We build handling cells for foundries and car-body plants, and fit about 300 of them a year with a heavy arm.
We need a floor-mounted six-axis industrial robot arm that lifts castings, pallets and welded assemblies through two shifts a day. The control cabinet is ours.

1. Payload 350 kg anywhere in the working range, with its centre up to 200 mm in front of the tool flange and 100 mm off its axis.
2. The wrist centre reaches at least 2,250 mm from the slewing axis and covers at least 2,400 mm of height. The arm slews through at least 270°.
3. Speeds of at least 85°/s on the three main axes, 90°/s on wrist roll and wrist bend, and 140°/s on tool roll. With the full load at full reach, slewing speed is there within 0.8 s.
4. The tool returns to a taught point within ±0.6 mm.
5. The wrist bends at least 110° either way. Wrist and tool each roll at least 320° either way.
6. Tool flange to ISO 9409-1-200-6-M12. Ten 24 V signals and 6 bar air through an 8 mm hose must reach the upper arm.
7. The base stands on our 1,200 × 1,000 mm floor plates, with M20 anchors. The arm weighs at most 2,700 kg, for our 3.2 t cranes.
8. Supply is three-phase, 200 V, 8.5 kVA.
9. Protection IP 54; the air carries grinding dust and splashes.
10. Each main axis has end stops that hold after a control failure at full speed and load. Repairs afterwards are acceptable.
11. The arm holds its load when power fails and keeps its position memory. The memory's battery is changed from outside.
12. Price aim: 60,000 euro ex works, without cabinet. Processes and suppliers are open.

**Design reasoning**

## What 350 kg asks of each joint

The load weighs 3,433 N. Its centre lies √(450² + 100²) = 461 mm from the wrist centre, if the flange face stands 250 mm out. Wrist bend and wrist roll then hold 1,583 N m, and tool roll 343 N m. About the elbow the load brings 3,433 × (1.344 + 0.461) = 6,200 N m; with forearm and wrist I estimate 8,500. Two shifts a day mean that these holding loads count against rated torque, not peak.

## Reach, and where the elbow's drive goes

The shoulder stands 280 mm ahead of the slewing axis and 900 up. The lower arm is 1,050 mm long; the forearm runs 1,320 forward and 250 above the elbow. With the arm leaning 61°, the wrist centre reaches 280 + 918 + 1,344 = 2,542 mm.

A drive in the elbow is the simple choice. Its motor and reducer weigh 122 kg, which adds 122 × 9.81 × 1.05 × sin 61° = 1,100 N m at the shoulder. I put it on the shoulder axis and drive the forearm through a 500 mm crank and a rod parallel to the arm. The crank can then carry a counterweight behind the shoulder. Without that, the elbow's drive would face all 8,500 N m.

The price of the link is a limited angle between the arms. At the 64° limit the rod's lever is still 500 × cos 64° = 219 mm, and the rod carries about 38 kN.

## Balancing without breaking the mass limit

At full lean the shoulder sees (350 + 250 + 115) × 9.81 × 1.05 × sin 61° = 6,440 N m from load, upper arm and wrist, and about 8,000 with arm, rod and balancers. A dead weight could balance the empty arm, but half a metre behind the axis it would need about 1,100 kg. That breaks the 2,700 kg limit.

Two spring balancers do the work for some 110 kg. Each holds two nested springs and pulls 10.5 kN at full lean on a lever of 233 mm: together 4,890 N m. About 3,100 is left for the motor.

The counterweight is a grey iron casting with four 50 mm steel plates on each side. The plates weigh about 240 kg; as solid cast lobes, 200 mm thick, they would be hard to feed.

## Torque against drives

All six joints have cycloidal reducers. Where there are gears, they stand ahead of the reducer: 0.2 mm of play at the slewing gear's 110 mm radius, divided by 51, is only 0.1 mm at a flange 2.8 m out.

- Slewing: 28.4 N m × 187 × 0.8 = 4,250 N m rated, 10,600 peak. The turning energy, estimated at 5.8 kJ, means 4,220 kg m². The load's overhang beyond the wrist centre adds at most 350 × (3.00² − 2.54²) = 890, and the motor's rotor, 10 kg and 108 mm across, ½ × 10 × 0.054² × 187² = 510. So full speed takes about 5,620 × 1.66 / 10,600 = 0.88 s, and the brief's 85°/s 0.79 s.
- Shoulder and elbow: 35 × 185 × 0.8 = 5,180 N m each. The elbow's drive needs about 4,000 with the load's centre at the flange, and 4,000 + 3,433 × 0.211 = 4,720 at the brief's limit.
- Wrist roll and wrist bend: 1,960 N m each, which leaves 377 for the wrist's own weight.
- Tool roll: 980 N m.

Peaks reach 2.5 times the reducers' ratings, which their supplier must confirm. A crossed-roller ring of 700 mm carries the turret. Elbow and rod run on taper roller bearings, set by shims under their caps. The payload puts 3,433 × 1.406 m / 222 cm³ = 22 MPa into the forearm tube.

## A wrist without wires

Motors at the wrist would add 39 kg at 1.32 m, or 510 N m on the elbow, and their leads would have to survive the wrist's joints. The three motors sit behind the elbow casing's gear box instead, close to the elbow axis. They drive two tubes and a bar, one inside the other, through the forearm. The outer tube turns the roll reducer; bevel gears take the other two drives round the bend.

Rolling the wrist drags the inner shafts along. This costs the bend motor 33 of its 3,000 rpm.

## Iron, patterns and the price

At 300 a year a pattern pays for itself, while a weldment needs welding and stress relief every time. Aluminium would save mass that the limit doesn't ask for, at a higher metal price and under half the stiffness. The main links are therefore sand-cast ductile iron, mostly with 1.5° of draft from a middle parting and openings that let the cores out. Most large bearing bores must lie within 0.05 mm, so they are jig ground after milling.

Price also decides that shoulder and elbow share one type of motor, reducer and motor plate, that the wrist uses three equal motors, and that bevel gears are bought from a catalogue. Spur gears are hobbed and case hardened. Sheet covers are cut by laser.

## Stops that give way

A block on the base carries two steel tubes, 40 mm across with a 3 mm wall and 158 mm long. The turret's dog meets one at 142.5°. It folds at a calculated 120 kN, so 5.8 kJ takes 48 of its 100 mm of stroke; then it is renewed.

The length is for a motor that still pushes after the failure. Its peak torque adds 10,600 N m / 0.375 m = 28 kN, and with the load's full overhang the energy can reach 7.0 kJ, or 7.7 with the rotor's. A stroke of 60 mm would take only (120 − 28) kN × 60 mm = 5.5 kJ. The tube needs 7.7 kJ / (120 − 28) kN = 84 mm, and 8.5 / (108 − 28) = 106 if energy and folding force are each a tenth worse: 6 more than it has. The longer tubes cost 10° of slewing each way. Polyurethane buffers stop the other two axes.

## Cables, hose and battery

Two bundles, 35 and 30 mm thick, rise side by side through a 70 mm bore in the slewing axis. That is why the slewing motor stands off centre and its reducer is hollow. Clamps grip the bundles on both sides of the joint, with slack loops for shoulder and elbow. The gripper's lead and air hose end on the elbow casing. Battery and board come out on their own lid at the rear, on a loop of lead, while the cabinet keeps the encoders supplied.

## Building and servicing it

Base, ring and turret come first, then arm and crank between the turret's cheeks, with a reducer pushed in from each side. Upper arm, rod and counterweight follow, then the shafts. Neck and wrist body are built up on a bench; balancers, harness and the counterweight's plates come last. A round window in the wrist shows a bevel mesh. Holes at each axis take a gauge that finds its zero.

## Check against the brief

1. Payload: within rated torque by my estimates, but not shown yet; the elbow's drive has the least margin, 9%, and its load must be added up again from weighed parts. I estimate 285 MPa in the crank's web and 265 in the casing's neck at peak torque; both need a strain test. Common ductile iron bears only about 200 under repeated load, so lasting strength is missed: both must be thickened, which adds mass, and by how much has to be worked out. The tilting moment on the wrist reducers' own bearings is for their supplier to confirm. How long reducers and bearings last in two shifts a day is still to be calculated for a real cycle.
2. Reach 2,542 mm, height 2,760 mm by the joint ranges, slewing 280°: met.
3. Speeds 95, 95, 95, 100, 100 and 160°/s: met. The 0.79 s to a slewing speed of 85°/s has nothing to spare and is to be tested. Full speed misses the 0.8 s; if the brief means that, the slewing drive needs more torque.
4. Repeatability: to be tested.
5. Bend ±125°, rolls ±360°: met.
6. Flange with six M12 on 200 mm, 12 poles for ten signals and their supply, 8 mm hose with couplings for 10 bar: met.
7. Base 994 × 828 mm with eight M20 anchors inside the feet, so no outriggers: met in size. The pull on the anchors in a crash must be calculated before release. Mass: the budget is 2,200 kg, my sum by links 2,365. Either meets the limit; the first arm is to be weighed. Each of the two lifting eyes is rated at 3,200 kg on a straight pull; both sit at the front, so a level lift needs slings at the rear too. The turret must get two more eyes for them, one on each side behind the centre of gravity, since crank and forearm stand over its middle. Until then a level lift is missed; places where the slings clear balancers and counterweight have to be worked out.
8. Supply: 200 V met; 8.5 kVA to be tested on a real cycle.
9. IP 54: planned for motors, plugs and grease rooms, to be tested. Missed for the battery, its board and the backs of the base's connectors, which sit in the base's hollow, open to the floor. A sealed box with cable glands must enclose them; its size and the leads' way through it have to be worked out.
10. Stops: missed at slewing in the worst case, which needs 106 mm of stroke where the tube has 100, if the motor still pushes after the failure. The tubes need a thicker wall or more length, still to be sized. They are to be tested, since a tube of this length may bend instead of folding. Not shown at the shoulder: load, upper arm and wrist alone carry ½ × 715 × (1.05 × 1.66)² = 1,090 J, and motor and weight push on. What its buffers can take must be calculated before they are tested. Missed at the elbow's drive, whose buffers take an overrun or a released brake, not a full-speed crash. Crush tubes must replace them; their size has to be worked out, and may cost some range. The stop at the link rod must move between elbow casing and lower arm, since peak torque alone would press 2.5 × 5,180 N m / 0.2 m = 65 kN sideways on the rod, by my estimate 215 MPa before any load is braked.
11. Spring-applied brakes (72 N m × 185 = 13,300 N m at shoulder and elbow, against 4,720 at most; at least 20 × 112 = 2,240 at the wrist's joints, where the load asks 1,583 at most) and the battery lid: met.
12. Price: not costed, so not shown; quotes for castings, reducers and motors must be asked for before release. Iron castings, shared motors and catalogue bevels serve it; two made-to-order hollow reducers and the jig grinding work against it.

The counterweight's thick sections may hold shrinkage voids, so first castings get an ultrasonic check.

## Next

1. Work out and draw the changes still open under 1, 7, 9 and 10. The model that follows has none of them yet, and all hold up its release.
2. Add up mass, joint loads and joint ranges again, make the calculations named under 1, 7 and 10, and get the quotes named under 12.
3. Test strain, stops and the points left open under 3, 4, 8 and 9 on the first arm.

design.py (build123d, millimetres) builds the pieces and their assembly, and ends with product, the parts list, where each made piece names the folder of its shop programs. Its other words: bodies: what moves as one, the first standing still; joins: how the copies of a body hold; joints: a tree, each at 0 in the pose drawn; loops: pins that close a linkage; couples: gears, screws, belts and cables; springs: their two ends; cables: drawn only; order: each copy with the way it comes from, and how far; show: about six seconds of the product at work; stands: false if it is held, hung or bolted down; mounted: what a wall, door or bench holds; yearly: how many are made in a year; spec: the ratings, loads, sizes and flows of such a product; drives: what moves each axis; tools: tool points with their payload; tolerances: datums, sizes and fits that matter, by piece. Part 1 of 5:

FILE: design.py
"""Six-axis handling robot for 350 kg, with a parallel link, a counterweight and two spring balancers."""

import functools
import math
from dataclasses import dataclass, replace

from build123d import *


# ISO 4762 cap screws by thread: pitch, clearance hole, head, key, counterbore
# All are class 12.9; in joints that carry torque M8, M10, M12 and M16 are drawn to 24, 38, 55 and 106 kN, and friction counts as 0.15
PITCH = {4: 0.7, 6: 1, 8: 1.25, 10: 1.5, 12: 1.75, 16: 2, 24: 3, 30: 3.5}
CLEARANCE = {4: 4.5, 6: 6.6, 8: 9, 10: 11, 12: 13.5, 16: 17.5}
HEAD = {4: 7, 6: 10, 8: 13, 10: 16, 12: 18, 16: 24}
HEX_KEY = {4: 3, 6: 5, 8: 6, 10: 8, 12: 10, 16: 14}
COUNTERBORE = {4: 8, 6: 11, 8: 15, 10: 18, 12: 20, 16: 26}

UP = (Align.CENTER, Align.CENTER, Align.MIN)
HERE = Location()
FLIP = Rot(0, 180, 0)
NEAR = Rot(90, 0, 0)  # z toward -y
FAR = Rot(0, 0, 180) * NEAR  # z toward +y
REARWARD = Plane.YZ.location  # z toward +x
SIDES = (NEAR, FAR)


def lift(z):
    return Pos(0, 0, z)


def circle_of(count, diameter, start=0.0):
    turns = [math.radians(start + 360 * k / count) for k in range(count)]
    return tuple((diameter / 2 * math.cos(a), diameter / 2 * math.sin(a)) for a in turns)


def corners_of(x, y):
    return ((x, y), (-x, y), (-x, -y), (x, -y))


class Placed:
    def on(self, place):
        return replace(self, at=place * self.at)

    def places(self, z=0.0):
        return [self.at * Pos(x, y, z) for x, y in self.points]


@dataclass(frozen=True, eq=False)
class Bolts(Placed):
    """A pattern of screws. The tapped piece lies under z = 0 of `at`; the heads bear at z = grip."""

    at: Location
    points: tuple
    d: int
    length: float
    grip: float
    through: float = 0  # thickness of a wall that is tapped right through
    fine: float = 0
    drilled: float = 0  # a grease way that runs on from the thread

    @property
    def pitch(self):
        return self.fine or PITCH[self.d]

    @property
    def core(self):
        return round(self.d - self.pitch + 0.001, 1)

    @property
    def thread_depth(self):
        return self.through or math.ceil(self.length - self.grip + 1.5 * self.pitch)

    @property
    def drill_depth(self):
        return self.through or self.drilled or math.ceil(self.thread_depth + 2 * self.pitch)


@dataclass(frozen=True, eq=False)
class Seat(Placed):
    """A stepped bore under z = 0 of `at`: (diameter, depth) from the mouth inward, with a lead-in."""

    at: Location
    steps: tuple
    lead: float = 1
    points: tuple = ((0, 0),)


@dataclass(frozen=True)
class Ring:
    """Catalogue sizes of a bearing, seal or washer."""

    name: str
    bore: float
    outside: float
    width: float
    grams: float

    @property
    def seat(self):
        return self.outside - PRESS

    @property
    def sliding_seat(self):
        return self.outside + SLIP / 2


@dataclass(frozen=True)
class Taper(Ring):
    """Widths of cone and cup, the rollers, the angles of raceway and rollers, and where their cones meet."""

    cone: float
    cup: float
    roller: float
    rollers: int
    race: float
    lean: float
    apex: float
    middle: float


@dataclass(frozen=True)
class Key:
    """DIN 6885 key, with its depths in shaft and hub; form B has square ends and bears over its whole length."""

    width: float
    height: float
    length: float
    shaft: float
    hub: float
    form: str = "A"

    @property
    def slot(self):
        return self.length + self.width * (self.form == "B")


@dataclass(frozen=True)
class Spur:
    module: float
    teeth: int
    start: float
    end: float


@dataclass(frozen=True)
class Bevel:
    """Catalogue bevel gear; z runs from the apex of its pitch cone to the back of its hub."""

    module: float
    teeth: int
    cone: float
    face: float
    bore: float
    hub: float
    boss: float
    front: float
    back: float
    boss_length: float = 2
    lead: float = 0.3


@dataclass(frozen=True, eq=False)
class Motor:
    """Flange servomotor: the mounting face is z = 0, the shaft points to -z."""

    name: str
    frame: float
    spigot: float
    bolts: Bolts
    body: float
    stator_end: float
    brake_end: float
    encoder: float
    encoder_end: float
    rotor: float
    shaft: float
    shaft_length: float
    key: Key
    power_at: Location
    power_d: float
    signal_at: Location
    kilos: tuple
    flutes: tuple = ()  # where the grooves between its ribs lie, across each side


@dataclass(frozen=True, eq=False)
class Reducer:
    """Two-stage cycloidal unit with its lip seal: the output face is z = 0, the input lies toward +z."""

    name: str
    ratio: float
    flange: float
    body: float
    carrier: float
    pilot: float
    bore: float
    flange_from: float
    flange_to: float
    case_end: float
    length: float
    case_bolts: Bolts
    output_bolts: Bolts
    kilos: tuple
    end_float: float = 0  # of the carrier, each way, in a set that has no main bearings


@dataclass(frozen=True, eq=False)
class Pivot:
    """A pin that is fast in the middle link and runs on a taper roller bearing in each ear of a fork."""

    bearing: Ring
    seal: Ring
    shim: Ring
    hub: float
    shoulder: float
    face: float
    cap: float
    bolts: Bolts
    plugs: tuple = ((0, 0),)

    @property
    def bore(self):
        """The middle link's bore is wider than the seals' lands, which pass through it untouched."""
        return self.seal.bore + 2

    @property
    def back(self):
        return self.shoulder + self.bearing.width

    @property
    def seal_at(self):
        return self.shoulder - 3 - self.seal.width

    @property
    def cored(self):
        return self.seal.outside - 12


@dataclass(frozen=True, eq=False)
class Gate:
    """Where the runner meets a casting: it lies on the parting, z = 0 of `at`, and leaves along x."""

    at: Location
    width: float
    height: float


# Fits and foundry allowances
PRESS = 0.02  # a shaft over its bore
HEAVY_PRESS = 0.08  # where the fit alone holds a pin or bush; the pins go in chilled
LIGHT_PRESS = 0.012  # k5 on the 20 mm shafts
SLIP = 0.04  # a spigot under its bore
BACKLASH = 0.1
DRAFT = 1.5
EDGE_BREAK = 0.5  # on machined edges that a hand meets; the fettler breaks those that no cutter reaches
UNIT_GAP = 0.05  # between the parts of a bought unit
PILOT_HEIGHT = 4
SHIM = 1  # as drawn; each is picked from 0.5 to 1.5, in steps of 0.05, to set a bevel mesh or a taper bearing's preload
FLOAT = 1  # room beside an outer ring that slides
END_PLAY = 0.2  # a short shaft's spacer is so much longer than the housing between its outer rings
STUB_HEIGHT = 1.5  # a runner is milled back to this
ON_PARTING = Rot(-90, 0, 0)

# Skeleton
SHOULDER_OFFSET = 280
SHOULDER_HEIGHT = 900
ARM_LENGTH = 1050
CRANK_LENGTH = 500
FOREARM_OFFSET = 250
FOREARM_LENGTH = 1320
FLANGE_DISTANCE = 250
POSE = {"S": 0, "L": -55, "U": 16, "R": 24, "B": -95, "T": 0}
RANGE = {"S": (-140, 140), "L": (-55, 61), "U": (-113, 30), "R": (-360, 360), "B": (-125, 125), "T": (-360, 360)}
ELBOW_RANGE = (-52, 64)  # L plus U

SHOULDER = Pos(-SHOULDER_OFFSET, 0, SHOULDER_HEIGHT)
ARM = SHOULDER * Rot(0, -POSE["L"], 0)
CRANK = SHOULDER * Rot(0, POSE["U"], 0)
ELBOW = ARM * lift(ARM_LENGTH) * Rot(0, POSE["U"] + POSE["L"], 0)
ROD_PIN = Pos(CRANK_LENGTH, 0, 0)
ROD = CRANK * ROD_PIN * Rot(0, -POSE["L"] - POSE["U"], 0)
WRIST_CENTRE = Pos(-FOREARM_LENGTH, 0, FOREARM_OFFSET)
SHAFT_LINE = WRIST_CENTRE * REARWARD  # stations along the forearm count rearward from the wrist centre
FOREARM = ELBOW * SHAFT_LINE
NECK = ELBOW * WRIST_CENTRE * Rot(-POSE["R"], 0, 0)
WRIST = NECK * Rot(0, POSE["B"] - 90, 0)

# Bearings, seals, keys and washers
BALL_6004 = Ring("deep groove ball bearing 6004 C3", 20, 42, 12, 69)
BALL_6204 = Ring("sealed deep groove ball bearing 6204-2RS C3", 20, 47, 14, 106)
BALL_6008 = Ring("sealed deep groove ball bearing 6008-2RS C3", 40, 68, 15, 190)
BALL_6012 = Ring("sealed deep groove ball bearing 6012-2RS C3", 60, 95, 18, 420)
BALL_6912 = Ring("sealed deep groove ball bearing 6912-2RS C3", 60, 85, 13, 195)
BALL_6820 = Ring("sealed deep groove ball bearing 6820-2RS C3", 100, 125, 13, 310)
BALL_6830 = Ring("sealed deep groove ball bearing 6830-2RS C3", 150, 190, 20, 1150)
NEEDLE_2216 = Ring("sealed drawn cup needle bearing HK2216-2RS", 22, 28, 16, 21)
EYE_BEARING = Ring("sealed cylindrical roller bearing SL04 5008 C3", 40, 68, 38, 560)
TAPER_30208 = Taper("taper roller bearing 30208", 40, 80, 19.75, 420, 18, 16, 9.4, 17, 13.86, 11.99, -131, 144.4)
TAPER_30214 = Taper("taper roller bearing 30214", 70, 125, 26.25, 1250, 24, 21, 12.9, 20, 16, 14.15, -179.9, 199.5)
SEAL_30 = Ring("rotary shaft seal, nbr", 30, 47, 7, 16)
SEAL_32 = Ring("rotary shaft seal, nbr", 32, 47, 6, 13)
SEAL_50 = Ring("rotary shaft seal, nbr", 50, 72, 8, 36)
SEAL_55 = Ring("rotary shaft seal, nbr", 55, 68, 8, 22)
SEAL_65 = Ring("rotary shaft seal with dust lip, nbr", 65, 90, 10, 60)
SEAL_75 = Ring("rotary shaft seal, nbr", 75, 95, 10, 58)
SEAL_80 = Ring("rotary shaft seal, nbr", 80, 100, 10, 62)
ROD_WIPER = Ring("metal-cased rod wiper, nbr", 32, 42, 5, 11)
WIPER_LIP = 2
GUIDE_BAND = Ring("piston guide band, bronze-filled PTFE tape 1.5 thick, cut from the roll", 147, 149.9, 9.5, 20)
END_COVER = Ring("sealing cap VK, nbr", 0, 62, 8, 25)
CARRIER_COVER = Ring("sealing cap VK, nbr", 0, 72, 9, 36)
SHIM_20 = Ring("shim ring DIN 988", 20, 28, SHIM, 2.4)
SHIM_40 = Ring("shim ring DIN 988", 40, 50, SHIM, 5.5)
SHIM_63 = Ring("shim ring DIN 988", 63, 80, SHIM, 15)
SHIM_100 = Ring("shim ring DIN 988", 100, 125, SHIM, 35)
# Hard and sharp-edged: each stands on the low step of a long shaft and gives its bearing a full shoulder
SUPPORT_RINGS = {"R": Ring("support ring DIN 988 S", 60, 75, 3, 37), "B": Ring("support ring DIN 988 S", 40, 50, 2.5, 14), "T": Ring("support ring DIN 988 S", 20, 28, 2, 4.7)}
CIRCLIP = Ring("shaft circlip DIN 471 20 x 1.2, groove 19 x 1.3", 19, 23.2, 1.2, 1.3)
CIRCLIP_LUG, CIRCLIP_GAP = 4, 3.6
CIRCLIP_GROOVE, CIRCLIP_LAND = 1.3, 1.7
SMALL_WASHER = Ring("shaft end washer DIN 440", 9, 28, 3, 13)
LARGE_WASHER = Ring("shaft end washer", 9, 40, 3, 28)
BEND_WASHER = Ring("hardened shaft end washer", 9, 45, 6, 72)
SPACER = Ring("ISO7089 M6", 6.4, 12, 1.6, 1)
EARTH_WASHER = Ring("serrated lock washer DIN 6798 A", 8.4, 15, 0.8, 0.8)
KEY_6 = Key(6, 6, 22, 3.5, 2.8, "B")  # the T train: 40 MPa on its flank at rated torque, 99 at the peak
TUBE_KEY = Key(12, 6, 20, 3.9, 2.2, "B")  # the low form, for the walls of the R and B tubes: 54 and 81 MPa at the peak
PINION_KEY = Key(6, 6, 25, 3.5, 2.8)  # 65 MPa at the peak
KEY_10 = Key(10, 8, 32, 5, 3.3)
KEY_12 = Key(12, 8, 50, 5, 3.3)
KEY_END = 2  # metal between a keyway and the shaft's end
END_SCREW = Bolts(HERE, ((0, 0),), 8, 20, 4)  # draws a gear onto its shaft through an end washer
END_GAP = END_SCREW.grip - SMALL_WASHER.width
SEATED_SCREW = replace(END_SCREW, grip=SMALL_WASHER.width)  # its washer lies on the shaft's end, as the shoulder of the stack
PLUG = Bolts(HERE, ((0, 0),), 10, 8, 0, fine=1)  # DIN 908 grease plug
NIPPLE = Bolts(HERE, ((0, 0),), 6, 5.5, 0)  # DIN 71412 A
SOCKET_THREAD = 10
SIGNAL_D = 18
MAIN_POWER_D, WRIST_POWER_D = 58, 36
TERMINAL_BOX = (70, 70, 50)
MOTOR_FLUTE = (7, 3)  # width and depth
SHIELD_SCREW = 6  # four hold a motor's end shield
DOWEL_SIZE = (10, 24)
HOME_HOLE = Seat(HERE, ((8, 10),), 0)  # a gauge enters one on each side of a joint when that axis stands at zero
TOOL_PORTS = {"signal": Bolts(HERE, ((0, 0),), 20, 10, 0, fine=1.5), "air": Bolts(HERE, ((0, 0),), 16, 10, 0, fine=1.5)}  # supply for the gripper

# Servomotors
SHOULDER_MOTOR = Motor("AC servomotor 5.5 kW 200 V, 35 N m at 1500 rpm, 3000 rpm at most, with 24 V brake 72 N m and absolute encoder", 220, 200,
                       Bolts(HERE, circle_of(4, 235, 45), 12, 40, 22, through=25), 212, 190, 255, 100, 305, 125, 42, 70, KEY_12,
                       Pos(0, -112, 153) * NEAR, MAIN_POWER_D, Pos(0, -62, 281) * NEAR, (27, 10, 7, 1))
S_MOTOR = Motor("AC servomotor 4.4 kW 200 V, 28.4 N m at 1500 rpm, 3000 rpm at most, with 24 V brake 43 N m and absolute encoder", 180, 114.3,
                Bolts(HERE, circle_of(4, 200, 45), 12, 35, 18), 178, 200, 262, 100, 308, 108, 35, 54, KEY_10,
                Pos(0, -122, 162) * Rot(0, -90, 0), MAIN_POWER_D, Rot(0, 0, 90) * Pos(0, -56, 286) * NEAR, (17, 7, 4.5, 1))
WRIST_MOTOR = Motor("AC servomotor 2.2 kW 200 V, 14 N m at 1500 rpm, 3000 rpm at most, with 24 V brake 20 N m and absolute encoder", 130, 110,
                    Bolts(HERE, circle_of(4, 145, 45), 8, 25, 12, through=18), 128, 128, 165, 76, 236, 80, 22, 37, PINION_KEY,
                    Pos(60, 0, 170), WRIST_POWER_D, Pos(0, -51, 175), (7.5, 3, 2, 0.6), (-14, 0, 14))

# Reducers. The slewing ring alone carries the turret, so the S set has no main bearings; the other five have their own
S_REDUCER = Reducer("hollow cycloidal reducer, component set without main bearings, built to order, 51:1, 4900 N m", 51, 440, 380, 330, 200, 110, 75, 105, 128, 128,
                    Bolts(lift(105) * FLIP, circle_of(16, 412, 11.25), 12, 50, 30), Bolts(FLIP, circle_of(12, 270, 15), 16, 55, 30), (36, 50, 4), FLOAT)
SHOULDER_REDUCER = Reducer("cycloidal reducer, size 550, 185:1, 5390 N m", 185, 370, 320, 280, 160, 64, 77, 105, 115, 138,
                           Bolts(lift(77), circle_of(16, 345), 12, 65, 47), Bolts(HERE, circle_of(12, 212, 15), 16, 140, 116), (26, 50, 0.9))
R_REDUCER = Reducer("sealed and greased hollow cycloidal reducer, built to order, 90:1, 1960 N m", 90, 276, 232, 192, 125, 80, 82, 107, 120, 120,
                    Bolts(lift(107) * FLIP, circle_of(12, 254, 15), 10, 40, 25), Bolts(FLIP, circle_of(10, 166, 18), 12, 40, 24), (11, 16, 1.5))
B_REDUCER = Reducer("cycloidal reducer, size 200, 90:1, 1960 N m", 90, 256, 205, 172, 104, 56, 40, 60, 68, 76,
                    Bolts(lift(40), circle_of(12, 232), 10, 40, 20, through=25), Bolts(HERE, circle_of(12, 138, 15), 12, 80, 62), (7, 11, 1))  # its case screws bear on its steel flange and grip with 7900 N m, its output screws with 6800
T_REDUCER = Reducer("cycloidal reducer, size 100, 56:1, 980 N m", 56, 190, 150, 130, 60, 36, 4, 48, 60, 60,
                    Bolts(lift(48) * FLIP, circle_of(12, 171, 15), 8, 30, 18), Bolts(FLIP, circle_of(8, 100, 22.5), 12, 30, 11), (5, 5.5, 0.5))  # its output screws grip with 3300 N m
CASE_START = 4  # the output face stands this far out of the case
S_GREASE_WAYS = Seat(lift(S_REDUCER.length), ((12, S_REDUCER.length + PILOT_HEIGHT),), 0, circle_of(3, 160, 90))  # through the carrier, past the discs
CARRIER_COVER_SEAT = Seat(lift(-PILOT_HEIGHT) * FLIP, ((CARRIER_COVER.outside, CARRIER_COVER.width),), 0.5)  # its cap shuts a shoulder reducer's grease room
R_PLUGS = [replace(PLUG, at=Rot(0, 0, turn) * lift(z) * REARWARD * lift(R_REDUCER.body / 2 - 1)) for turn, z in ((205, 36), (245, 60))]

# Base
DRUM_D = 876
DRUM_FLATS = 820
DRUM_HEIGHT = 260
BASE_WALL = 22
FOOT_SIZE = (840, 828)
FOOT_START = 115  # between the feet the flats run down to the floor
FOOT_HEIGHT = 42
SOLE = 3  # only the four corners stand on the floor
SOLE_SIZE = 136
SOLES = [Pos(x, y, SOLE) * FLIP for x, y in corners_of((FOOT_SIZE[0] - SOLE_SIZE) / 2 - 1, (FOOT_SIZE[1] - SOLE_SIZE) / 2 - 1)]
RAMP = (140, 270, 86)  # from x, to x, height
BOX_END = 520
BOX_WIDTH = 460
WELL_D = 476
ANCHORS = Seat(lift(FOOT_HEIGHT), ((44, 2), (22, FOOT_HEIGHT)), EDGE_BREAK, corners_of(382, 305) + corners_of(305, 376))  # M20 anchor bolts
ANCHOR_MOUTHS = Seat(lift(FOOT_HEIGHT - ANCHORS.steps[0][1]), ((ANCHORS.steps[1][0], 1),), EDGE_BREAK, ANCHORS.points)
LEVELLING_BOLTS = Bolts(lift(FOOT_HEIGHT - 2), corners_of(372, 372), 16, 35, 0, through=FOOT_HEIGHT - 2)  # for jacking screws; blanked off in use
LEVELLING_SEATS = Seat(lift(FOOT_HEIGHT), ((30, 2),), EDGE_BREAK, LEVELLING_BOLTS.points)
S_FLOOR = 140
S_DRIVE = lift(S_FLOOR)
S_UNDERSIDE = S_FLOOR - S_REDUCER.output_bolts.grip
WELL_DRAINS = Seat(lift(S_FLOOR - 4), ((22, 22),), 0, circle_of(4, 420, 45))
DRAIN_MOUTHS = Seat(lift(S_UNDERSIDE + 4) * FLIP, ((WELL_DRAINS.steps[0][0], 1),), EDGE_BREAK, WELL_DRAINS.points)
SLEW_SEAT = 264
SLEW_TOP = 307
SLEW_STEP = 4
SLEW_D = (490, 596, 700)  # bore, race, outside
SLEW_REGISTER = 5  # a spigot on the base centres the inner ring, and a lip under the turret guides it onto the outer one
SLEW_PLUGS = [replace(PLUG, at=Rot(0, 0, turn) * lift(21) * REARWARD * lift(SLEW_D[2] / 2 - 1)) for turn in (-127.5, -37.5)]
SLEW_BOLTS = Bolts(lift(SLEW_SEAT), circle_of(20, 530, 9), 16, 45, 21)
REAR = Pos(BOX_END, 0, 128) * REARWARD
SILL = (6, 14)  # under the connector plate: how far it stands out, and its height
SILL_FACE = REAR * lift(SILL[0])
WINDOW_SIZE = (350, 160)
PANEL_SIZE = (410, 220)
PANEL_SHEET = 6
GASKET_SHEET = 2  # squeezed by a fifth, down to the spacers in its holes
PANEL = REAR * lift(SPACER.width)
PANEL_BOLTS = Bolts(REAR, corners_of(191, 96) + corners_of(64, 96) + ((191, 0), (-191, 0)), 6, 16, SPACER.width + PANEL_SHEET)
INLETS = [Pos(x, 0, PANEL_SHEET) for x in (-152, -100, -48, 4)]  # three for power, one for the encoders
PANEL_PORTS = {kind: replace(port, at=Pos(44, y, PANEL_SHEET), through=PANEL_SHEET) for (kind, port), y in zip(TOOL_PORTS.items(), (10, -45))}
INLET_CUTOUT = (35, 112)  # size 24 B bulkhead housing
INLET_FLANGE = (43, 140, 4)
INLET_GASKET, INLET_GASKET_FREE = 1, 1.2
INLET_BOLTS = Bolts(HERE, corners_of(16, 65), 4, 10, 5, through=PANEL_SHEET)
HATCH = Pos(122, 0, PANEL_SHEET)  # battery and board come out on a lid of their own
HATCH_SIZE, LID_SIZE = (92, 116), (116, 168)
LID_BOLTS = replace(PANEL_BOLTS, at=HERE, points=corners_of(38, 74), through=PANEL_SHEET)
LID = PANEL * HATCH * lift(SPACER.width)
STANDOFF_HEIGHT = 15
STUD_RELIEF = 1.5 * PITCH[4]
BOARD_SIZE = (80, 60, 1.6)
BOARD_INLET, BOARD_OUTLET = (-24, -8), (24, 0)  # its two plugs
STANDOFFS = Bolts(Pos(0, 23) * FLIP, corners_of(34, 24), 4, 6, 0, through=PANEL_SHEET)
BOARD_AT = STANDOFFS.at * lift(STANDOFF_HEIGHT)
BOARD_BOLTS = Bolts(BOARD_AT, STANDOFFS.points, 4, 8, BOARD_SIZE[2])
BATTERY_BOLTS = Bolts(Pos(0, -35) * FLIP, ((36, 0), (-36, 0)), 4, 8, 3, through=PANEL_SHEET)
BASE_PLUG = replace(PLUG, at=Pos(460, 0, SLEW_SEAT), through=BASE_WALL + 6)  # the S reducer's grease outlet
S_OUTLET = replace(PLUG, at=Pos(*S_GREASE_WAYS.points[0], S_UNDERSIDE) * FLIP, drilled=S_REDUCER.output_bolts.grip)  # under the carrier; a hose leads from it to that plug
HOSE_ENDS = [S_OUTLET.at, BASE_PLUG.at * lift(-BASE_PLUG.through) * FLIP]
HOSE_D, HOSE_BORE, HOSE_END_LENGTH = 10, 6, 22
STOP_AT = Pos(-382, 0, SLEW_SEAT)
STOP_ANGLE = 142.5  # where the dog meets a crush tube
STOP_FOOT = (44, 212, 40)
STOP_POST = (42, 64, 110)
STOP_SPLAY = 19  # the post's flanks turn inward, so that the tubes lie along the dog's path
STOP_BOLTS = Bolts(HERE, tuple((0, y) for y in (-88, -58, 58, 88)), 16, 45, 23, through=BASE_WALL + SLEW_SEAT - DRUM_HEIGHT)
STOP_DOWEL_SIZE = (20, 40)
STOP_DOWELS = Seat(HERE, ((STOP_DOWEL_SIZE[0], STOP_DOWEL_SIZE[1] / 2 + 0.5),), 0, ((0, 20), (0, -20)))  # a tube's first fold takes 180 kN: 290 MPa of shear in them, and about 102 kN on a screw
# With 350 kg at full reach and speed S carries 5.8 kJ, or 7.0 with the load's full overhang. A tube folds at 120 kN and has 100 mm of stroke:
# it takes 7.0 kJ in 76 while the motor still pushes with 28 kN. It is renewed after a crash
CRUSH_D, CRUSH_WALL, CRUSH_LENGTH = 40, 3, 158
CRUSH_BOLT = Bolts(HERE, ((0, 0),), 10, 25, 8)
CRUSH_TUBE = [(0, 0), (CRUSH_D / 2, 0, 1), (CRUSH_D / 2, CRUSH_LENGTH, 0.5), (CRUSH_D / 2 - CRUSH_WALL, CRUSH_LENGTH, 0.5), (CRUSH_D / 2 - CRUSH_WALL, CRUSH_BOLT.grip), (0, CRUSH_BOLT.grip)]
CRUSH_SEATS = [Pos(0, way * STOP_POST[1] / 2, 88) * Rot(0, 0, -way * STOP_SPLAY) * side for way, side in zip((-1, 1), SIDES)]
BUFFER_D, BUFFER_SEAT_D, BUFFER_SUNK = 50, 60, 2  # a core forms each seat, flat
BUFFER_STUD = Bolts(HERE, ((0, 0),), 10, 15, 0)
S_HOME = Pos(382, 0)
BASE_HOME = HOME_HOLE.on(S_HOME * lift(DRUM_HEIGHT))
LUG_SHEET, LUG_LENGTH, LUG_BARREL = 1.2, 24, 8
EARTH_BOLTS = [Bolts(Rot(0, 0, turn) * Pos(0, -140, S_UNDERSIDE) * FLIP, ((0, 0),), 8, 16, EARTH_WASHER.width + LUG_SHEET) for turn in (0, 30, 60)]  # one for each earth lead
TUBE_D = 80
TUBE_BOLTS = Bolts(FLIP, circle_of(4, 104, 45), 6, 16, 8)
CARRIER_ROOM = Seat(S_DRIVE, ((S_REDUCER.pilot + 2, 2 * PILOT_HEIGHT),))  # clear of the pilot, since the pin ring centres the carrier; spent grease gathers here
TUBE_SEAT = Seat(S_DRIVE * lift(-2 * PILOT_HEIGHT), ((TUBE_D, S_REDUCER.output_bolts.grip - 2 * PILOT_HEIGHT),), 0)
CABLE_TUBE = [(35, -8, 2), (60, -8, 1), (60, 0), ((TUBE_D - SLIP) / 2, 0), ((TUBE_D - SLIP) / 2, 248, 2), (35, 248, 1.5)]

# Turret
PLATE_D = 710
PLATE_TOP = 335
PLATE_EDGE = 1.5  # cast in, since the column overhangs the rim
RIM_D = 632
LIP_D = SLEW_D[2] + 0.6  # room to clock the S reducer's case true to the slewing ring
LIP_FACE = lift(SLEW_TOP - SLEW_REGISTER) * FLIP
LAND_R = 291  # where the face for the slewing ring begins
TURRET_BOLTS = Bolts(lift(SLEW_TOP), circle_of(24, 664), 16, 50, PLATE_TOP - SLEW_TOP)
TURRET_HALF = 250
CHEEK_INSIDE = 216
TURRET_FLOOR = 351
# Sections of the column: height, front, rear, radius of the front and of the rear corners
TURRET_ROWS = [(330, -256, 196, 150, 60), (440, -256, 184, 150, 40), (530, -346, 150, 92, 16), (650, -466, 83, 24, 16), (711, -512, 48, 16, 16), (800, -512, -5, 16, 16), (915, -470, -76, 16, 16)]
TURRET_ROOM_ROWS = [(TURRET_FLOOR, -236, 160, 116, 30), (452, -236, 156, 116, 20), (545, -326, 140, 66, 12), (668, -446, 140, 12, 12), (725, -468, 140, 12, 12), (830, -468, 140, 12, 12)]
FRONT_WALL_TOP = 780
TURRET_GAP = [(-300, 640, 20), (100, 470, 20), (260, 470, 20), (260, 760, 20), (-150, 1230, 20), (-660, 1230, 20), (-660, 755, 20), (-530, 755, 8), (-530, FRONT_WALL_TOP, 8), (-420, FRONT_WALL_TOP, 8)]
HOUSING_D = 420
HOUSING_INSIDE = 196
HUB_HALF = 185
HOUSING_FACE = HUB_HALF + SHOULDER_REDUCER.flange_from
HOUSINGS = [SHOULDER * side * lift(HOUSING_FACE) for side in SIDES]
SHOULDER_DRIVES = [SHOULDER * side * lift(HUB_HALF) for side in SIDES]
SHOULDER_SEAT = Seat(lift(SHOULDER_REDUCER.flange_from), ((SHOULDER_REDUCER.body, HOUSING_FACE - HOUSING_INSIDE),))
NOSE_END = -598  # so that the turret goes onto the mill
NOSE = [(NOSE_END + 2, 798, 8), (-450, 798, 8), (-450, 890, 8), (NOSE_END + 2, 890, 8)]
NOSE_TOP = [(NOSE_END, 868, 8), (-450, 868, 8), (-450, 908, 8), (NOSE_END, 908, 14)]
NOSE_EDGE = 4  # cast on its inner side; 1 of it is left beside the eye's seat
EYE_BOLTS = Bolts(lift(905), ((-540, 226), (-540, -226)), 30, 45, 0)
EYE_FLAT = (68, 10)  # length of the flat, and radius of its ends
EYE_TURN = 55
FORK_BOSSES = [(x, z) for x in (-92, 42) for z in (522, 636)]
FORK_BOLTS = [Bolts(side * lift(TURRET_HALF + 6), tuple((way * x, z) for x, z in FORK_BOSSES), 16, 0, 0, through=TURRET_HALF + 6 - CHEEK_INSIDE) for side, way in zip(SIDES, (1, -1))]
GROMMETS = [Pos(-209, 0, 618) * side * lift(TURRET_HALF) for side in SIDES]
GROMMET_HOLE, GROMMET_BORE = 54, 23
DOG_END = 395  # it covers the whole mouth of a crush tube
TURRET_GATE = Gate(Pos(DOG_END + STUB_HEIGHT, 0, 341) * ON_PARTING, 40, 40)
DOG = [(270, 312, 6), (DOG_END, 312, 8), (DOG_END, 378, 5), (270, 378, 6)]
DOG_HALF = 70
DOG_FLANKS = [Rot(0, 0, way * STOP_ANGLE) * STOP_AT * seat * lift(CRUSH_LENGTH) * FLIP for way, seat in zip((1, -1), CRUSH_SEATS)]  # each meets its tube squarely
DOG_HOME = Seat(S_HOME * lift(DOG[2][1]), ((HOME_HOLE.steps[0][0], DOG[2][1] - DOG[0][1]),), 0)
HUMP = [(165, 340, 12), (317, 340, 12), (317, 408, 12), (262, 408, 20), (226, 468, 20), (165, 468, 12)]
HUMP_HALF = 62
HUMP_ROOM = [(130, TURRET_FLOOR + 2, 12), (276, TURRET_FLOOR + 2, 12), (276, 386, 12), (248, 386, 12), (212, 446, 12), (130, 446, 12)]
TURRET_PLUGS = [replace(PLUG, at=Pos(x, y, z), drilled=z - SLEW_TOP) for x, y, z in ((298, 0, 404), (-292, 60, 368))]
GEAR_ROOF = 313
GEAR_ROOM_D = 368
S_PLUGS = replace(PLUG, at=lift(TURRET_FLOOR), points=((85, 65), (85, -65)), through=TURRET_FLOOR - GEAR_ROOF)  # grease inlet and vent
SKIRT_D = 460
SKIRT_FACE = S_FLOOR + S_REDUCER.flange_to
S_CASE_SEAT = Seat(lift(SKIRT_FACE) * FLIP, ((S_REDUCER.body, 26),))
CENTRE_SEAT = Seat(lift(GEAR_ROOF) * FLIP, ((BALL_6820.sliding_seat, BALL_6820.width + 2 * FLOAT),))  # the reducer locates the centre gear, so this ring slides
TUBE_SEAL_SEAT = Seat(lift(TURRET_FLOOR), ((SEAL_80.outside, 14), (90, 24)), 0)
PAD_SIZE = (150, 40, 15)
PAD_BOLTS = Bolts(HERE, ((30, 0), (-30, 0)), 8, 16, 5)  # clear of where the arm's collar strikes
FRONT_SEAT = (PAD_SIZE[0] + 20, 80, 8)  # a cored flat
FRONT_PAD = Pos(-490, 0, FRONT_WALL_TOP) * Rot(0, 0, 90)

# Two bundles, for the main and the wrist motors, are gripped on both sides of each joint that they pass
BUNDLE_D = {"Main": 35, "Wrist": 30}
IN_TUBE = {"Main": 16, "Wrist": -18.5}  # side by side in the cable tube
CLIP_WALL, CLIP_WIDTH, CLIP_TAB = 3, 15, 8
CLIP_BOLT = Bolts(HERE, ((0, 0),), 6, 10, 2)
BRACKET_AT = Pos(56, 0, TURRET_FLOOR)
BRACKET_SIZE, BRACKET_WALL = (80, 116, 120), 8  # EN 10056 angle 120 x 80 x 8
BRACKET_BOLTS = Bolts(HERE, ((46, 32), (46, -32)), 8, 20, BRACKET_WALL)
BASE_CLIPS = [Plane((205, way * 50, S_UNDERSIDE + 4), (0, -way, 0), (0, 0, -1)).location for way in (1, -1)]
BRACKET_CLIPS = [Plane((0, way * 46, 106), (0, -way, 0), (-1, 0, 0)).location for way in (1, -1)]
BRACKET_HOLES = [replace(CLIP_BOLT, at=clip, through=BRACKET_WALL) for clip in BRACKET_CLIPS]
CLIPS = {bundle: (low, BRACKET_AT * high) for bundle, low, high in zip(BUNDLE_D, BASE_CLIPS, BRACKET_CLIPS)}
GROMMET_SHEET, GROMMET_SQUEEZE, GROMMET_SLIT = 20, 2, 2

# S gearing
CENTRE_TEETH = Spur(2.5, 88, 0, 26)
S_PINION_TEETH = Spur(2.5, 24, 0, 30)
S_CENTRES = CENTRE_TEETH.module * (CENTRE_TEETH.teeth + S_PINION_TEETH.teeth) / 2
S_MOTOR_FACE = 348
S_MOTOR_AT = Pos(-S_CENTRES, 0, S_MOTOR_FACE) * Rot(0, 0, 180)
S_MOTOR_PAD = (184, 184, 24)
S_MOTOR_SEAT = Seat(S_MOTOR_AT, ((S_MOTOR.spigot, PILOT_HEIGHT + 1),))
PINION_ROOM_D = 80
S_SLEEVE_TOP = 142
CENTRE_GEAR_AT = S_DRIVE * lift(S_SLEEVE_TOP)
CENTRE_BOLTS = Bolts(HERE, circle_of(6, 132), 8, 25, 16, through=12)
CENTRE_GEAR = [(43, 4), (50, 4), (50, 0, 0.5), (112.5, 0, 0.5), (112.5, 26, 0.5), (54, 26), (54, 31), (50 + PRESS / 2, 31), (50 + PRESS / 2, 44, 1), (43, 44, 0.5)]
S_PINION = [(17.5, 13), (21, 13), (21, 0, 0.5), (32.5, 0, 0.5), (32.5, 30, 0.5), (26, 30), (26, 60, 1), (17.5, 60, 0.5)]
SHAFT_COLLAR = 8  # from a motor's face to the shoulder that its pinion bears on

# Shoulder motor plate, in the reducer's frame
MOTOR_PLATE_FACE = 170
MOTOR_PLATE_RIM = 137
MOTOR_PLATE_SUNK = MOTOR_PLATE_RIM - SHOULDER_REDUCER.flange_from - SHOULDER_REDUCER.case_bolts.grip
MOTOR_PLATE = [(154, 105), (191, 105), (190, MOTOR_PLATE_RIM, 3), (149, MOTOR_PLATE_RIM, 3), (145, MOTOR_PLATE_FACE), (95, MOTOR_PLATE_FACE), (96, 145), (129, 145, 3), (142, 120), (153, 120)]
MOTOR_PLATE_PILOT = Seat(lift(SHOULDER_REDUCER.flange_to) * FLIP, ((SHOULDER_REDUCER.body, 12),))
MOTOR_PLATE_BORE = Seat(lift(MOTOR_PLATE_FACE), ((SHOULDER_MOTOR.spigot, 25),))
MOTOR_PLATE_PLUGS = replace(PLUG, at=lift(MOTOR_PLATE_FACE), points=((0, 121), (0, -121)), through=25)
SHOULDER_MOTORS = [drive * lift(MOTOR_PLATE_FACE) for drive in SHOULDER_DRIVES]

# Pivots of the parallelogram
ELBOW_PIVOT = Pivot(TAPER_30214, SEAL_80, SHIM_100, 95, 142, 180, 160, Bolts(HERE, circle_of(6, 143), 8, 16, 4), ((0, 0), (0, 30)))
ROD_PIVOT = Pivot(TAPER_30208, SEAL_50, SHIM_63, 40, 62, 90, 110, Bolts(HERE, circle_of(6, 95), 6, 16, 5))
PULLER_THREAD = Bolts(HERE, ((0, 0),), 20, 30, 0, fine=2.5)  # in each end of a pin: it is drawn in and out by a hollow jack
FORK_GAP = 46  # half the room between the ears that hold the rod

# Lower arm: z runs from the shoulder to the elbow; corners are (x, z, radius)
ARM_HALF = 162
ARM_SIDE = [(60, 10, 45), (60, 1085, 45), (-72, 1108, 45), (-178, 940, 170), (-178, 10, 45)]
ARM_COLLAR = [(-188, 196, 12), (78, 196, 12), (78, 224, 12), (-188, 224, 12)]
ARM_ROOM = [(44, 215, 30), (44, 800, 30), (-162, 800, 30), (-162, 130, 28), (-50, 215, 60)]
ARM_THROAT = [(36, 50, 20), (36, 270, 20), (-156, 270, 20), (-156, 50, 20)]
EAR_POCKET = [(-156, 836, 14), (-58, 836, 14), (-58, 956, 14), (-116, 998, 14), (-156, 925, 14)]
ARM_CABLE_WAY = [(30, 20, 20), (10, 900, 20), (-140, 900, 20), (-140, 20, 20)]
HUB_WINDOW = Pos(0, -115, 0) * Rot(0, 135, 0)  # the harness enters the hub here, clear of the crank
HUB_WINDOW_SIZE = (110, 52, 14)
ARM_SLOT = [(140, 880, 20), (140, 1220, 20), (-260, 1220, 20), (-260, 818, 20), (20, 818, 40)]
ARM_WALL = 16
ARM_GAP = 101
ARM_HEAD_D = 195
PIN_BOSS_D = 96
PIN_CORE_D = 40
HUB_D = 318
HUB_SPLIT = 105  # the arm's hub ends here, and the crank's begins
HUB_RELIEF_D = 376
HUB_PILOT = Seat(HERE, ((SHOULDER_REDUCER.pilot, PILOT_HEIGHT + 2),))
SUPPORT_SEAT = Seat(FAR * lift(HUB_SPLIT), ((BALL_6830.sliding_seat, BALL_6830.width + 2 * FLOAT),))  # the two reducers locate arm and crank, so this ring slides
L_HOME, U_HOME = Pos(-44, 0, 210) * NEAR, Pos(222, 0, -75) * FAR  # from the shoulder axis
CHEEK_HOMES = [Seat(SHOULDER * home * lift(face), ((HOME_HOLE.steps[0][0], face - inside),), 0) for home, face, inside in ((L_HOME, HOUSING_FACE, HOUSING_INSIDE), (U_HOME, TURRET_HALF, CHEEK_INSIDE))]
ARM_HOME = HOME_HOLE.on(L_HOME * lift(ARM_HALF + 8))
ARM_HATCH = Pos(-59, 0, 370) * FAR * lift(ARM_HALF)  # its cover carries a clamp for the harness
ARM_HATCH_SIZE, ARM_COVER_SIZE, ARM_COVER_SHEET = (110, 190, 24), (156, 236, 20), 8
ARM_COVER_BOLTS = Bolts(HERE, corners_of(66, 100), 6, 16, ARM_COVER_SHEET, through=ARM_WALL)
ARM_CLIP_BOLT = replace(CLIP_BOLT, at=Pos(26, 0) * FLIP, through=ARM_COVER_SHEET)
CLIPS["Wrist"] += (ARM * ARM_HATCH * ARM_CLIP_BOLT.at,)
ARM_GATE = Gate(Pos(HUB_D / 2 + STUB_HEIGHT, 0, 0) * ON_PARTING, 44, 30)

# Crank, counterweight and link rod
CRANK_HALF = 87
CRANK_END = 612
CRANK_SIDE = [(120, -96, 14), (370, -92, 200), (485, -80, 200), (605, -90, 14), (605, 184, 14), (388, 12, 14), (404, 80, 14), (390, 116, 14), (120, 24, 14)]
CRANK_FLANGE = [(CRANK_END - 33, -94, 6), (CRANK_END, -94, 6), (CRANK_END, 200, 6), (CRANK_END - 33, 200, 6)]
CRANK_WEB = [(20, -172, 20), (330, -86, 30), (330, 70, 30), (20, -14, 20)]  # joins the hub to the box
WEB_FACE = 178
WEB_FILLET, WEB_BLEND = 22, 50  # where the web runs into the hub's face, and into its rim
CRANK_HUB_D = HUB_D + 30
CRANK_HOME = HOME_HOLE.on(U_HOME * lift(WEB_FACE))
CRANK_ROOM = [(100, -72, 14), (400, -68, 14), (400, -12, 14), (215, 18, 30), (100, -20, 14)]
WEB_POCKET, WEB_WALL = [(222, -74, 20), (296, -60, 20), (296, 20, 20), (222, 0, 20)], 52
WEB_TRIM = [(60, -170, 12), (144, -170, 12), (144, -90, 12), (60, -90, 12)]  # blunts the edge between the web and the room for the arm's hub
# Just past their ranges the rod meets a buffer in the crank, and two buffers under the counterweight meet the turret's dog.
# They are squeezed by 15 and 32 before iron meets iron, 4.3 and 2.9 degrees on
ROD_STOP, U_STOP = ELBOW_RANGE[1] + 1, RANGE["U"][1] + 0.5
ROD_FRONT = 16  # from the line of its pins
LINK_BUFFER_LENGTH, WEIGHT_BUFFER_LENGTH = 35, 50
LINK_BUFFER = ROD_PIN * Rot(0, -ROD_STOP, 0) * Pos(-ROD_FRONT - LINK_BUFFER_LENGTH, 0, 200) * Rot(0, 90, 0)
WEIGHT_BUFFERS = [(SHOULDER * Rot(0, U_STOP, 0)).inverse() * Pos(DOG_END - 28, y, DOG[2][1] + WEIGHT_BUFFER_LENGTH) * FLIP for y in (-28, 28)]
LINK_LEDGE, WEIGHT_LEDGE = ([(spot.X, spot.Z, 10) for spot in ((seat * Pos(x, 0, BUFFER_SUNK)).position for x in ends)] for seat, ends in ((LINK_BUFFER, (-70, 40)), (WEIGHT_BUFFERS[0], (80, -44))))
CRANK_SLOT = [(425, -150, 10), (680, -150, 10), (680, 260, 10), (LINK_LEDGE[0][0], 260, 10), *LINK_LEDGE, (LINK_LEDGE[1][0], -60, 10), (425, -60, 10)]  # at full reach the rod lies between the horns
HORN_LENGTH = 260
HORN_TOP = Pos(280, 0, 72) * Rot(0, -19, 0)
HORN_PADS = [HORN_TOP * Pos(-15, way * (FORK_GAP + PAD_SIZE[1] / 2)) for way in (-1, 1)]  # they meet the arm's collar
CRANK_GATE = Gate(Pos(385, 0, -93 - STUB_HEIGHT) * Rot(0, 90, 0) * ON_PARTING, 30, 16)
WEIGHT_HALF = 130
WEIGHT_BOLTS = Bolts(Pos(CRANK_END, 0, 0) * REARWARD * FLIP, tuple((y, z) for y in (114, -114) for z in (-48, 44, 130)), 16, 55, 27)
WEIGHT_SIDE = [(CRANK_END - 5.5, -88, 8), (660, -60, 20), (745, -76, 20), (822, -122, 16), (1030, 6, 20), (1092, 68, 16), (1084, 254, 16), (1020, 284, 30), (940, 270, 80), (850, 226, 80), (740, 176, 120), (CRANK_END - 5.5, 166, 8)]
WEIGHT_STEP = [(630, -64, 14), (713, -70, 14), (709, 70, 14), (680, 72, 20), (630, 44, 14)]
WEIGHT_LOBE = [(714, -68, 14), (796, -118, 14), (1004, 14, 40), (1022, 52, 40), (1002, 294, 16), (926, 270, 80), (856, 214, 80), (802, 128, 80), (748, 78, 30), (710, 72, 14)]
STEP_HALF = 170
STEP_POCKET = [(652, -34, 12), (692, -34, 12), (692, 36, 12), (652, 30, 12)]
LOBE_PLATE, LOBE_PLATES, LOBE_EDGE = 50, 4, 3  # the lobes are too thick for the foundry, and each is screwed on as a stack of plates
WEIGHT_WALL = 58
WEIGHT_SLOT = [(540, -150, 10), (690, -150, 10), (690, -12, 20), (780, -28, 60), (845, -8, 60), (900, -8, 60), (1040, 84, 16), (1036, 234, 16), (1000, 244, 10), (1000, 350, 10), (540, 350, 10)]
WEIGHT_NOTCH = [(650, -170, 10), (930, -170, 10), (930, -96, 10), *WEIGHT_LEDGE[::-1], (650, WEIGHT_LEDGE[0][1], 10)]  # in the belly, for the buffers
WEIGHT_HOLES = [(880, 150), (880, 64)]
LOBES = [[(way * x, z, r) for x, z, r in WEIGHT_LOBE[::way]] for way in (1, -1)]
LOBE_BOLTS = [Bolts(side * lift(WEIGHT_HALF), tuple((way * x, z) for x, z in WEIGHT_HOLES), 16, 200, 172, drilled=WEIGHT_WALL) for side, way in zip(SIDES, (1, -1))]
WEIGHT_GATE = Gate(Pos(1091 + STUB_HEIGHT, 0, 110) * ON_PARTING, 44, 30)
ROD_EYE_D = 108
ROD_HALF = ROD_PIVOT.hub
ROD_SIDE = [(-ROD_FRONT, 0, 14), (46, 0, 14), (55, 120, 200), (55, ARM_LENGTH - 120, 200), (46, ARM_LENGTH, 14), (-36, ARM_LENGTH, 14), (-36, 860, 30), (-ROD_FRONT, 825, 30)]
ROD_LUG = [(0, 835, 8), (0, 920, 8), (-68, 920, 8), (-70, 885, 8), (-45, 875, 8), (-40, 835, 8)]
ROD_GATE = Gate(Pos(55 + STUB_HEIGHT, 0, ARM_LENGTH / 2) * ON_PARTING, 40, 16)
ROD_BORE = Seat(lift(ROD_HALF), ((ROD_PIVOT.bore, 2 * ROD_HALF),))

# Balancers: z runs from the upper pin toward the lower
BALANCER_PLANE = 300
BALANCER_FOOT = 240
BALANCER_TOP = 890
BALANCER_PIN_MOUTH = Seat(lift(HOUSING_INSIDE) * FLIP, ((EYE_BEARING.bore, 1),), EDGE_BREAK)
BALANCER_PIN_SEAT = Seat(lift(HOUSING_FACE), ((EYE_BEARING.bore, HOUSING_FACE - HOUSING_INSIDE),))
PIN_COLLAR = BALANCER_PLANE - EYE_BEARING.width / 2 - HOUSING_FACE
PIN_END = PIN_COLLAR + EYE_BEARING.width
PIN_R, SHANK_R = (EYE_BEARING.bore + PRESS) / 2, (EYE_BEARING.bore + HEAVY_PRESS) / 2
BALANCER_PIN = [(0, -62), (SHANK_R, -62, 1.5), (SHANK_R, 0), (24, 0), (24, PIN_COLLAR), (PIN_R, PIN_COLLAR), (PIN_R, PIN_END - 1, 1), (0, PIN_END - 1)]
PIN_BOLT = Bolts(lift(PIN_END - 1), ((0, 0),), 12, 25, 9)
PIN_CAP = [(CLEARANCE[12] / 2, 0), (24, 0), (24, 4), (31, 4), (31, 8, 1), (CLEARANCE[12] / 2, 8)]
EYE_D = 86
EYE_WIDTH = 44
EYE_SEAT = Seat(NEAR * lift(EYE_WIDTH / 2), ((EYE_BEARING.seat, (EYE_WIDTH + EYE_BEARING.width) / 2), (62, EYE_WIDTH)))
CAN_D = 180
CAN_START = 73
CAN_LENGTH = 470
CAN_END = CAN_START + CAN_LENGTH
CAN_BORE = 150  # honed cylinder tube, H8
CAN_PILOT = 152
CAN_TUBE = [(CAN_BORE / 2, 6), (CAN_PILOT / 2, 6), (CAN_PILOT / 2, 0, 0.5), (89, 0, 0.5), (89, 20), (86, 28), (86, CAN_LENGTH - 28), (89, CAN_LENGTH - 20), (89, CAN_LENGTH, 0.5),
            (CAN_PILOT / 2, CAN_LENGTH, 0.5), (CAN_PILOT / 2, CAN_LENGTH - 6), (CAN_BORE / 2, CAN_LENGTH - 6)]
HEAD_BOLTS = Bolts(lift(CAN_START) * FLIP, circle_of(6, 164, 30), 6, 20, 10)
FRONT_BOLTS = Bolts(HERE, circle_of(6, 164, 30), 6, 30, 20)
HEAD_LUG = [(-82, CAN_START - 6, 5), (-38, -48, 46), (38, -48, 46), (82, CAN_START - 6, 5)]
BUSH_D = 42
SPRING_GUIDE = 41  # radius inside the inner spring
STEP_R, SPRING_STEP = 56, 4  # the inner spring stands on a step at each end, which centres the outer one
PISTON_D = 32
BUSH_START, BUSH_END = -30, 12
WIPER_AT = FRONT_BOLTS.grip - ROD_WIPER.width
FRONT_PLATE = [(BUSH_D / 2, BUSH_START, 0.5), (SPRING_GUIDE, BUSH_START, 2), (SPRING_GUIDE, -4 - SPRING_STEP), (STEP_R, -4 - SPRING_STEP, 1), (STEP_R, -4), ((CAN_PILOT - SLIP) / 2, -4, 0.5), ((CAN_PILOT - SLIP) / 2, 0),
               (CAN_D / 2 + 2, 0, 1), (CAN_D / 2 + 2, FRONT_BOLTS.grip, 1), (ROD_WIPER.outside / 2, FRONT_BOLTS.grip, 0.5), (ROD_WIPER.outside / 2, WIPER_AT), (PISTON_D / 2 + 1, WIPER_AT), (PISTON_D / 2 + 1, BUSH_END), (BUSH_D / 2, BUSH_END)]
GUIDE_BUSH = [(PISTON_D / 2, BUSH_START, 0.5), ((BUSH_D + HEAVY_PRESS) / 2, BUSH_START, 1), ((BUSH_D + HEAVY_PRESS) / 2, BUSH_END, 1), (PISTON_D / 2, BUSH_END, 0.5)]  # its bore is sized again once it is pressed in

# Grease runs from a nipple into a ring groove round the bush, and through two holes into a groove in its bore
GROOVE_AT, GROOVE_WIDTH = (BUSH_START + BUSH_END) / 2, 4
PLATE_GROOVE_D, BUSH_GROOVE_D = 64, PISTON_D + 2
BUSH_NIPPLE = replace(NIPPLE, at=Pos(0, -29, FRONT_BOLTS.grip), drilled=FRONT_BOLTS.grip - GROOVE_AT - GROOVE_WIDTH / 4)
BUSH_HOLES = [Seat(lift(GROOVE_AT) * side * lift(BUSH_D / 2 + 1), ((3, 6),), 0) for side in SIDES]
EYE_NECK = 79  # the piston parts count from the lower pin
EYE_THREAD = Bolts(lift(EYE_NECK), ((0, 0),), 24, 30, 0, fine=2)  # with thread lock
HEAD_NIPPLE = replace(NIPPLE, at=FLIP * lift(46), through=13)
EYE_NIPPLE = replace(NIPPLE, at=lift(43) * NEAR * lift(EYE_WIDTH / 2), drilled=14)  # it opens into the foot of the rod's hole
EYE_GREASE_WAY = Seat(EYE_THREAD.at * lift(-EYE_THREAD.drill_depth), ((5, 10),), 0)  # and on from there to the groove in the bearing
NIPPLE_SEAT_D = 12
DISC_AT = 501
PISTON_ROD = [(0, EYE_NECK - EYE_THREAD.length), (12, EYE_NECK - EYE_THREAD.length, 1.5), (12, EYE_NECK - 5), (10.5, EYE_NECK - 5), (10.5, EYE_NECK), (PISTON_D / 2 - SLIP, EYE_NECK, 1), (PISTON_D / 2 - SLIP, DISC_AT, 0.5),
              (12, DISC_AT), (12, DISC_AT + 12), (10.5, DISC_AT + 12), (10.5, DISC_AT + 17), (12, DISC_AT + 17), (12, DISC_AT + 44, 1.5), (0, DISC_AT + 44)]
PISTON_THREADS = [(EYE_NECK - EYE_THREAD.length, EYE_NECK - 5), (DISC_AT + 44, DISC_AT + 17)]  # tip, relief
DISC_THICKNESS = 18
DISC_SEAT = 52  # the disc is a cup round its nut, which leaves the springs the whole can
DISC_RIM, DISC_D = 15, CAN_BORE - 1
SPRING_DISC = [(12.25, 0), (SPRING_GUIDE, 0, 2), (SPRING_GUIDE, DISC_SEAT - SPRING_STEP), (STEP_R, DISC_SEAT - SPRING_STEP, 1), (STEP_R, DISC_SEAT), (DISC_D / 2, DISC_SEAT, 0.5), (DISC_D / 2, DISC_SEAT + DISC_RIM, 0.5),
               (30, DISC_SEAT + DISC_RIM, 1), (30, DISC_THICKNESS), (12.25, DISC_THICKNESS)]
BAND_GROOVE = GUIDE_BAND.width + 0.2  # band and bush, 300 apart at least, share the can's sag: 0.2 MPa in the bush
BAND_AT = DISC_SEAT + (DISC_RIM - BAND_GROOVE) / 2
AIR_HOLES = [Seat(lift(34) * side * lift(SPRING_GUIDE), ((12, 13),), 0) for side in SIDES]  # through the cup's wall
# Two nested springs of opposite hand, with ground ends, shot peened: together 4.2 kN with the arm upright and 10.5 at full lean, at 645 and 545 MPa.
# They are 4.4 and 5.1 mean diameters long, and by EN 13906-1 a spring under 5.2 between flat seats doesn't buckle at any travel
SPRINGS = {"Balancer spring": {"wire": 16, "outer": 146, "active_coils": 12.5, "free_length": 570}, "Inner spring": {"wire": 12.5, "outer": 109, "active_coils": 16, "free_length": 495}}
ROD_BUFFER = (70, 200, 31)  # outside, length, bore; tight on the rod, it stops L at 64 degrees to either side, before the springs close
TOP_PIN = (ARM * lift(BALANCER_TOP)).position
FOOT_PIN = (SHOULDER * lift(BALANCER_FOOT)).position
BALANCER_SPAN = (FOOT_PIN - TOP_PIN).length
SPRING_ENDS = {name: (BALANCER_SPAN - DISC_AT - DISC_SEAT + step, CAN_END - 4 - step) for name, step in zip(SPRINGS, (0, SPRING_STEP))}
BALANCER_WAY = (FOOT_PIN - TOP_PIN).normalized()
CANS = [Plane(TOP_PIN + Vector(0, way * BALANCER_PLANE, 0), BALANCER_WAY.cross(Vector(0, way, 0)), BALANCER_WAY).location for way in (-1, 1)]
PISTONS = [can * lift(BALANCER_SPAN) * FLIP for can in CANS]
BALANCER_PINS = [at * side * lift(HOUSING_FACE) for at in (ARM * lift(BALANCER_TOP), SHOULDER * lift(BALANCER_FOOT)) for side in SIDES]

# Elbow casing: x runs rearward from the elbow
CASING_HALF = 84
CASING_HUB_D = 170
CASING_HUB_HALF = ELBOW_PIVOT.hub
CASING_SIDE = [(-168, 20, 40), (-70, -62, 40), (60, -50, 40), (115, 10, 40), (205, 12, 120), (378, -60, 120), (500, -74, 60), (560, -30, 50), (560, 24, 40), (510, 150, 18), (196, 163, 20),
               (168, 122, 30), (-100, 122, 14), (-100, 240, 14), (-205, 240, 14), (-205, 125, 30)]
CASING_ROOM = [(-146, 32, 20), (-62, -40, 20), (50, -30, 20), (106, 30, 20), (210, 32, 20), (400, -42, 20), (400, 136, 20), (250, 142, 20), (204, 103, 20), (-150, 103, 20)]
CASING_POCKET = [(-150, 60, 12), (-120, 60, 12), (-120, 154, 12), (-186, 154, 12), (-186, 128, 12)]
SLOT_FRONT = 310  # the rod's lug swings in clear while the pads on the horns are squeezed
CASING_SLOT = [(SLOT_FRONT, -130, 12), (630, -130, 12), (630, 60, 12), (520, 60, 12), (495, 130, 12), (SLOT_FRONT, 130, 12)]
CASING_INLET = Pos(-119, 0, -21) * Rot(0, -140, 0) * Rot(0, 0, 90)  # a window like the hub's, inside the fork
CASING_OUTLET = [(140, 80, 12), (228, 80, 12), (228, 230, 12), (140, 230, 12)]
TAIL_PANEL = [(345, 20, 12), (420, 48, 30), (470, 80, 50), (538, 70, 12), (507, 146, 14), (310, 155, 12)]
TAIL_RIB = [(125, 56, 7), (335, 70, 7), (335, 92, 7), (125, 74, 7)]
CASING_FRONT = 1074  # stations on the shaft line
CASING_BOX = 1148
CASING_REAR = 1232
WRIST_MOTOR_FACE = 1250
CASING_RING_D = 244
LOWER_BOX = (148, -114, 34)  # half width, bottom and top about the shaft line
UPPER_BOX = (70, 0, 156)  # so that the R pinion passes the B and T gears
GEAR_BORE = 140
BOX_BLEND = 20  # where the two boxes meet; it leaves 13 of wall round the gear room
BOX_FILLET = 6  # round the neck that carries the forearm, where the lower box overhangs it
BOX_WEB = [(60, 22, 0), (100, 22, 0), (100, LOWER_BOX[2] - 3, 0), (UPPER_BOX[0] - 1, LOWER_BOX[2] - 3, BOX_BLEND + 4), (UPPER_BOX[0] - 1, 62, 0), (60, 62, 0)]
ELBOW_PIN_SEAT = Seat(lift(CASING_HUB_HALF), ((ELBOW_PIVOT.bore, 50),))
FOREARM_PILOT = Seat(lift(CASING_FRONT) * FLIP, ((160, 10),))
FOREARM_BOLTS = Bolts(lift(CASING_FRONT) * FLIP, circle_of(16, 214, 11.25), 12, 40, 22)
WRIST_PLATE_BOLTS = Bolts(lift(CASING_REAR), ((137, -18), (-137, -18), (137, -72), (-137, -72), (84, 21), (-84, 21), (36, 146), (-36, 146)), 8, 20, 8)
WRIST_PLATE_DOWELS = Seat(lift(CASING_REAR), ((10, 14),), 0, ((110, 17), (-110, 17)))
WRIST_PLATE_PINS = replace(WRIST_PLATE_DOWELS, at=lift(WRIST_MOTOR_FACE), steps=((10, WRIST_MOTOR_FACE - CASING_REAR),))
WRIST_MOTOR_SEAT = Seat(HERE, ((WRIST_MOTOR.spigot, PILOT_HEIGHT + 1), (70, WRIST_MOTOR_FACE - CASING_REAR)), 0.5)
CASING_PORTS = {kind: replace(port, at=Pos(280, 0, z) * FAR * lift(CASING_HALF - 1), through=17) for (kind, port), z in zip(TOOL_PORTS.items(), (115, 40))}
PORT_SEAT_D = 32
GUARD_SHEET = 2
GUARD_SIZE = (2 * UPPER_BOX[0] + 10, 76, 182)
GUARD_AT = Pos(0, UPPER_BOX[2], CASING_BOX + 8)
GUARD_BOLTS = Bolts(GUARD_AT * Rot(-90, 0, 0), ((48, -16), (-48, -16), (48, -46), (-48, -46)), 6, 12, GUARD_SHEET)
TAIL_COVER_AT = Pos(272, 0, 156) * Rot(0, 2, 0)  # over a hand hole to the tool ports
TAIL_COVER_SIZE, TAIL_SEAT = (80, 130, 8), (86, 40)  # the seat: length of the flat, and radius of its ends
TAIL_HOLE = [(244, 110, 10), (300, 110, 10), (300, 230, 10), (244, 230, 10)]
TAIL_COVER_BOLTS = Bolts(HERE, corners_of(28, 54), 6, 10, GUARD_SHEET)

# Bevel gears are catalogue parts, since the shop has no bevel generator
BEND_BEVEL = Bevel(2.5, 32, 45, 12, 40, 64, SEAL_55.bore, 36, 80, 10, 2)
MITRE = Bevel(2.5, 20, 45, 10, 20, SEAL_32.bore, 28, 18, 42)
ANGLE_BEVEL = Bevel(2.5, 20, 22.5, 14, 20, 34, 28, 48, 72)

# Wrist gearing in the casing, by stations
WRIST_CENTRES = 90
WRIST_MOTORS = [Pos(x, y, WRIST_MOTOR_FACE) * Rot(0, 0, turn) for (x, y), turn in zip(circle_of(3, 2 * WRIST_CENTRES, 90), (0, 90, 180))]  # R, B, T
GEAR_TEETH = {"R": Spur(2, 60, 1158, 1174), "B": Spur(2, 60, 1194, 1210), "T": Spur(2, 60, 1214, 1230)}
# The B and T shafts are located at their bevels, and their rear bearings slide in the next gear. At both ends lip seals keep the grease out of the forearm
FRONT_BEARING = {"B": BEND_BEVEL.back + SHIM, "T": MITRE.back + SHIM}
REAR_BEARING = {"R": 1060, "B": 1149, "T": 1188}
SHAFT_BEARINGS = {"R": BALL_6012, "B": BALL_6008, "T": BALL_6204}
HUB_START = {axis: REAR_BEARING[axis] + ring.width for axis, ring in SHAFT_BEARINGS.items()}  # each gear is pressed home against its bearing
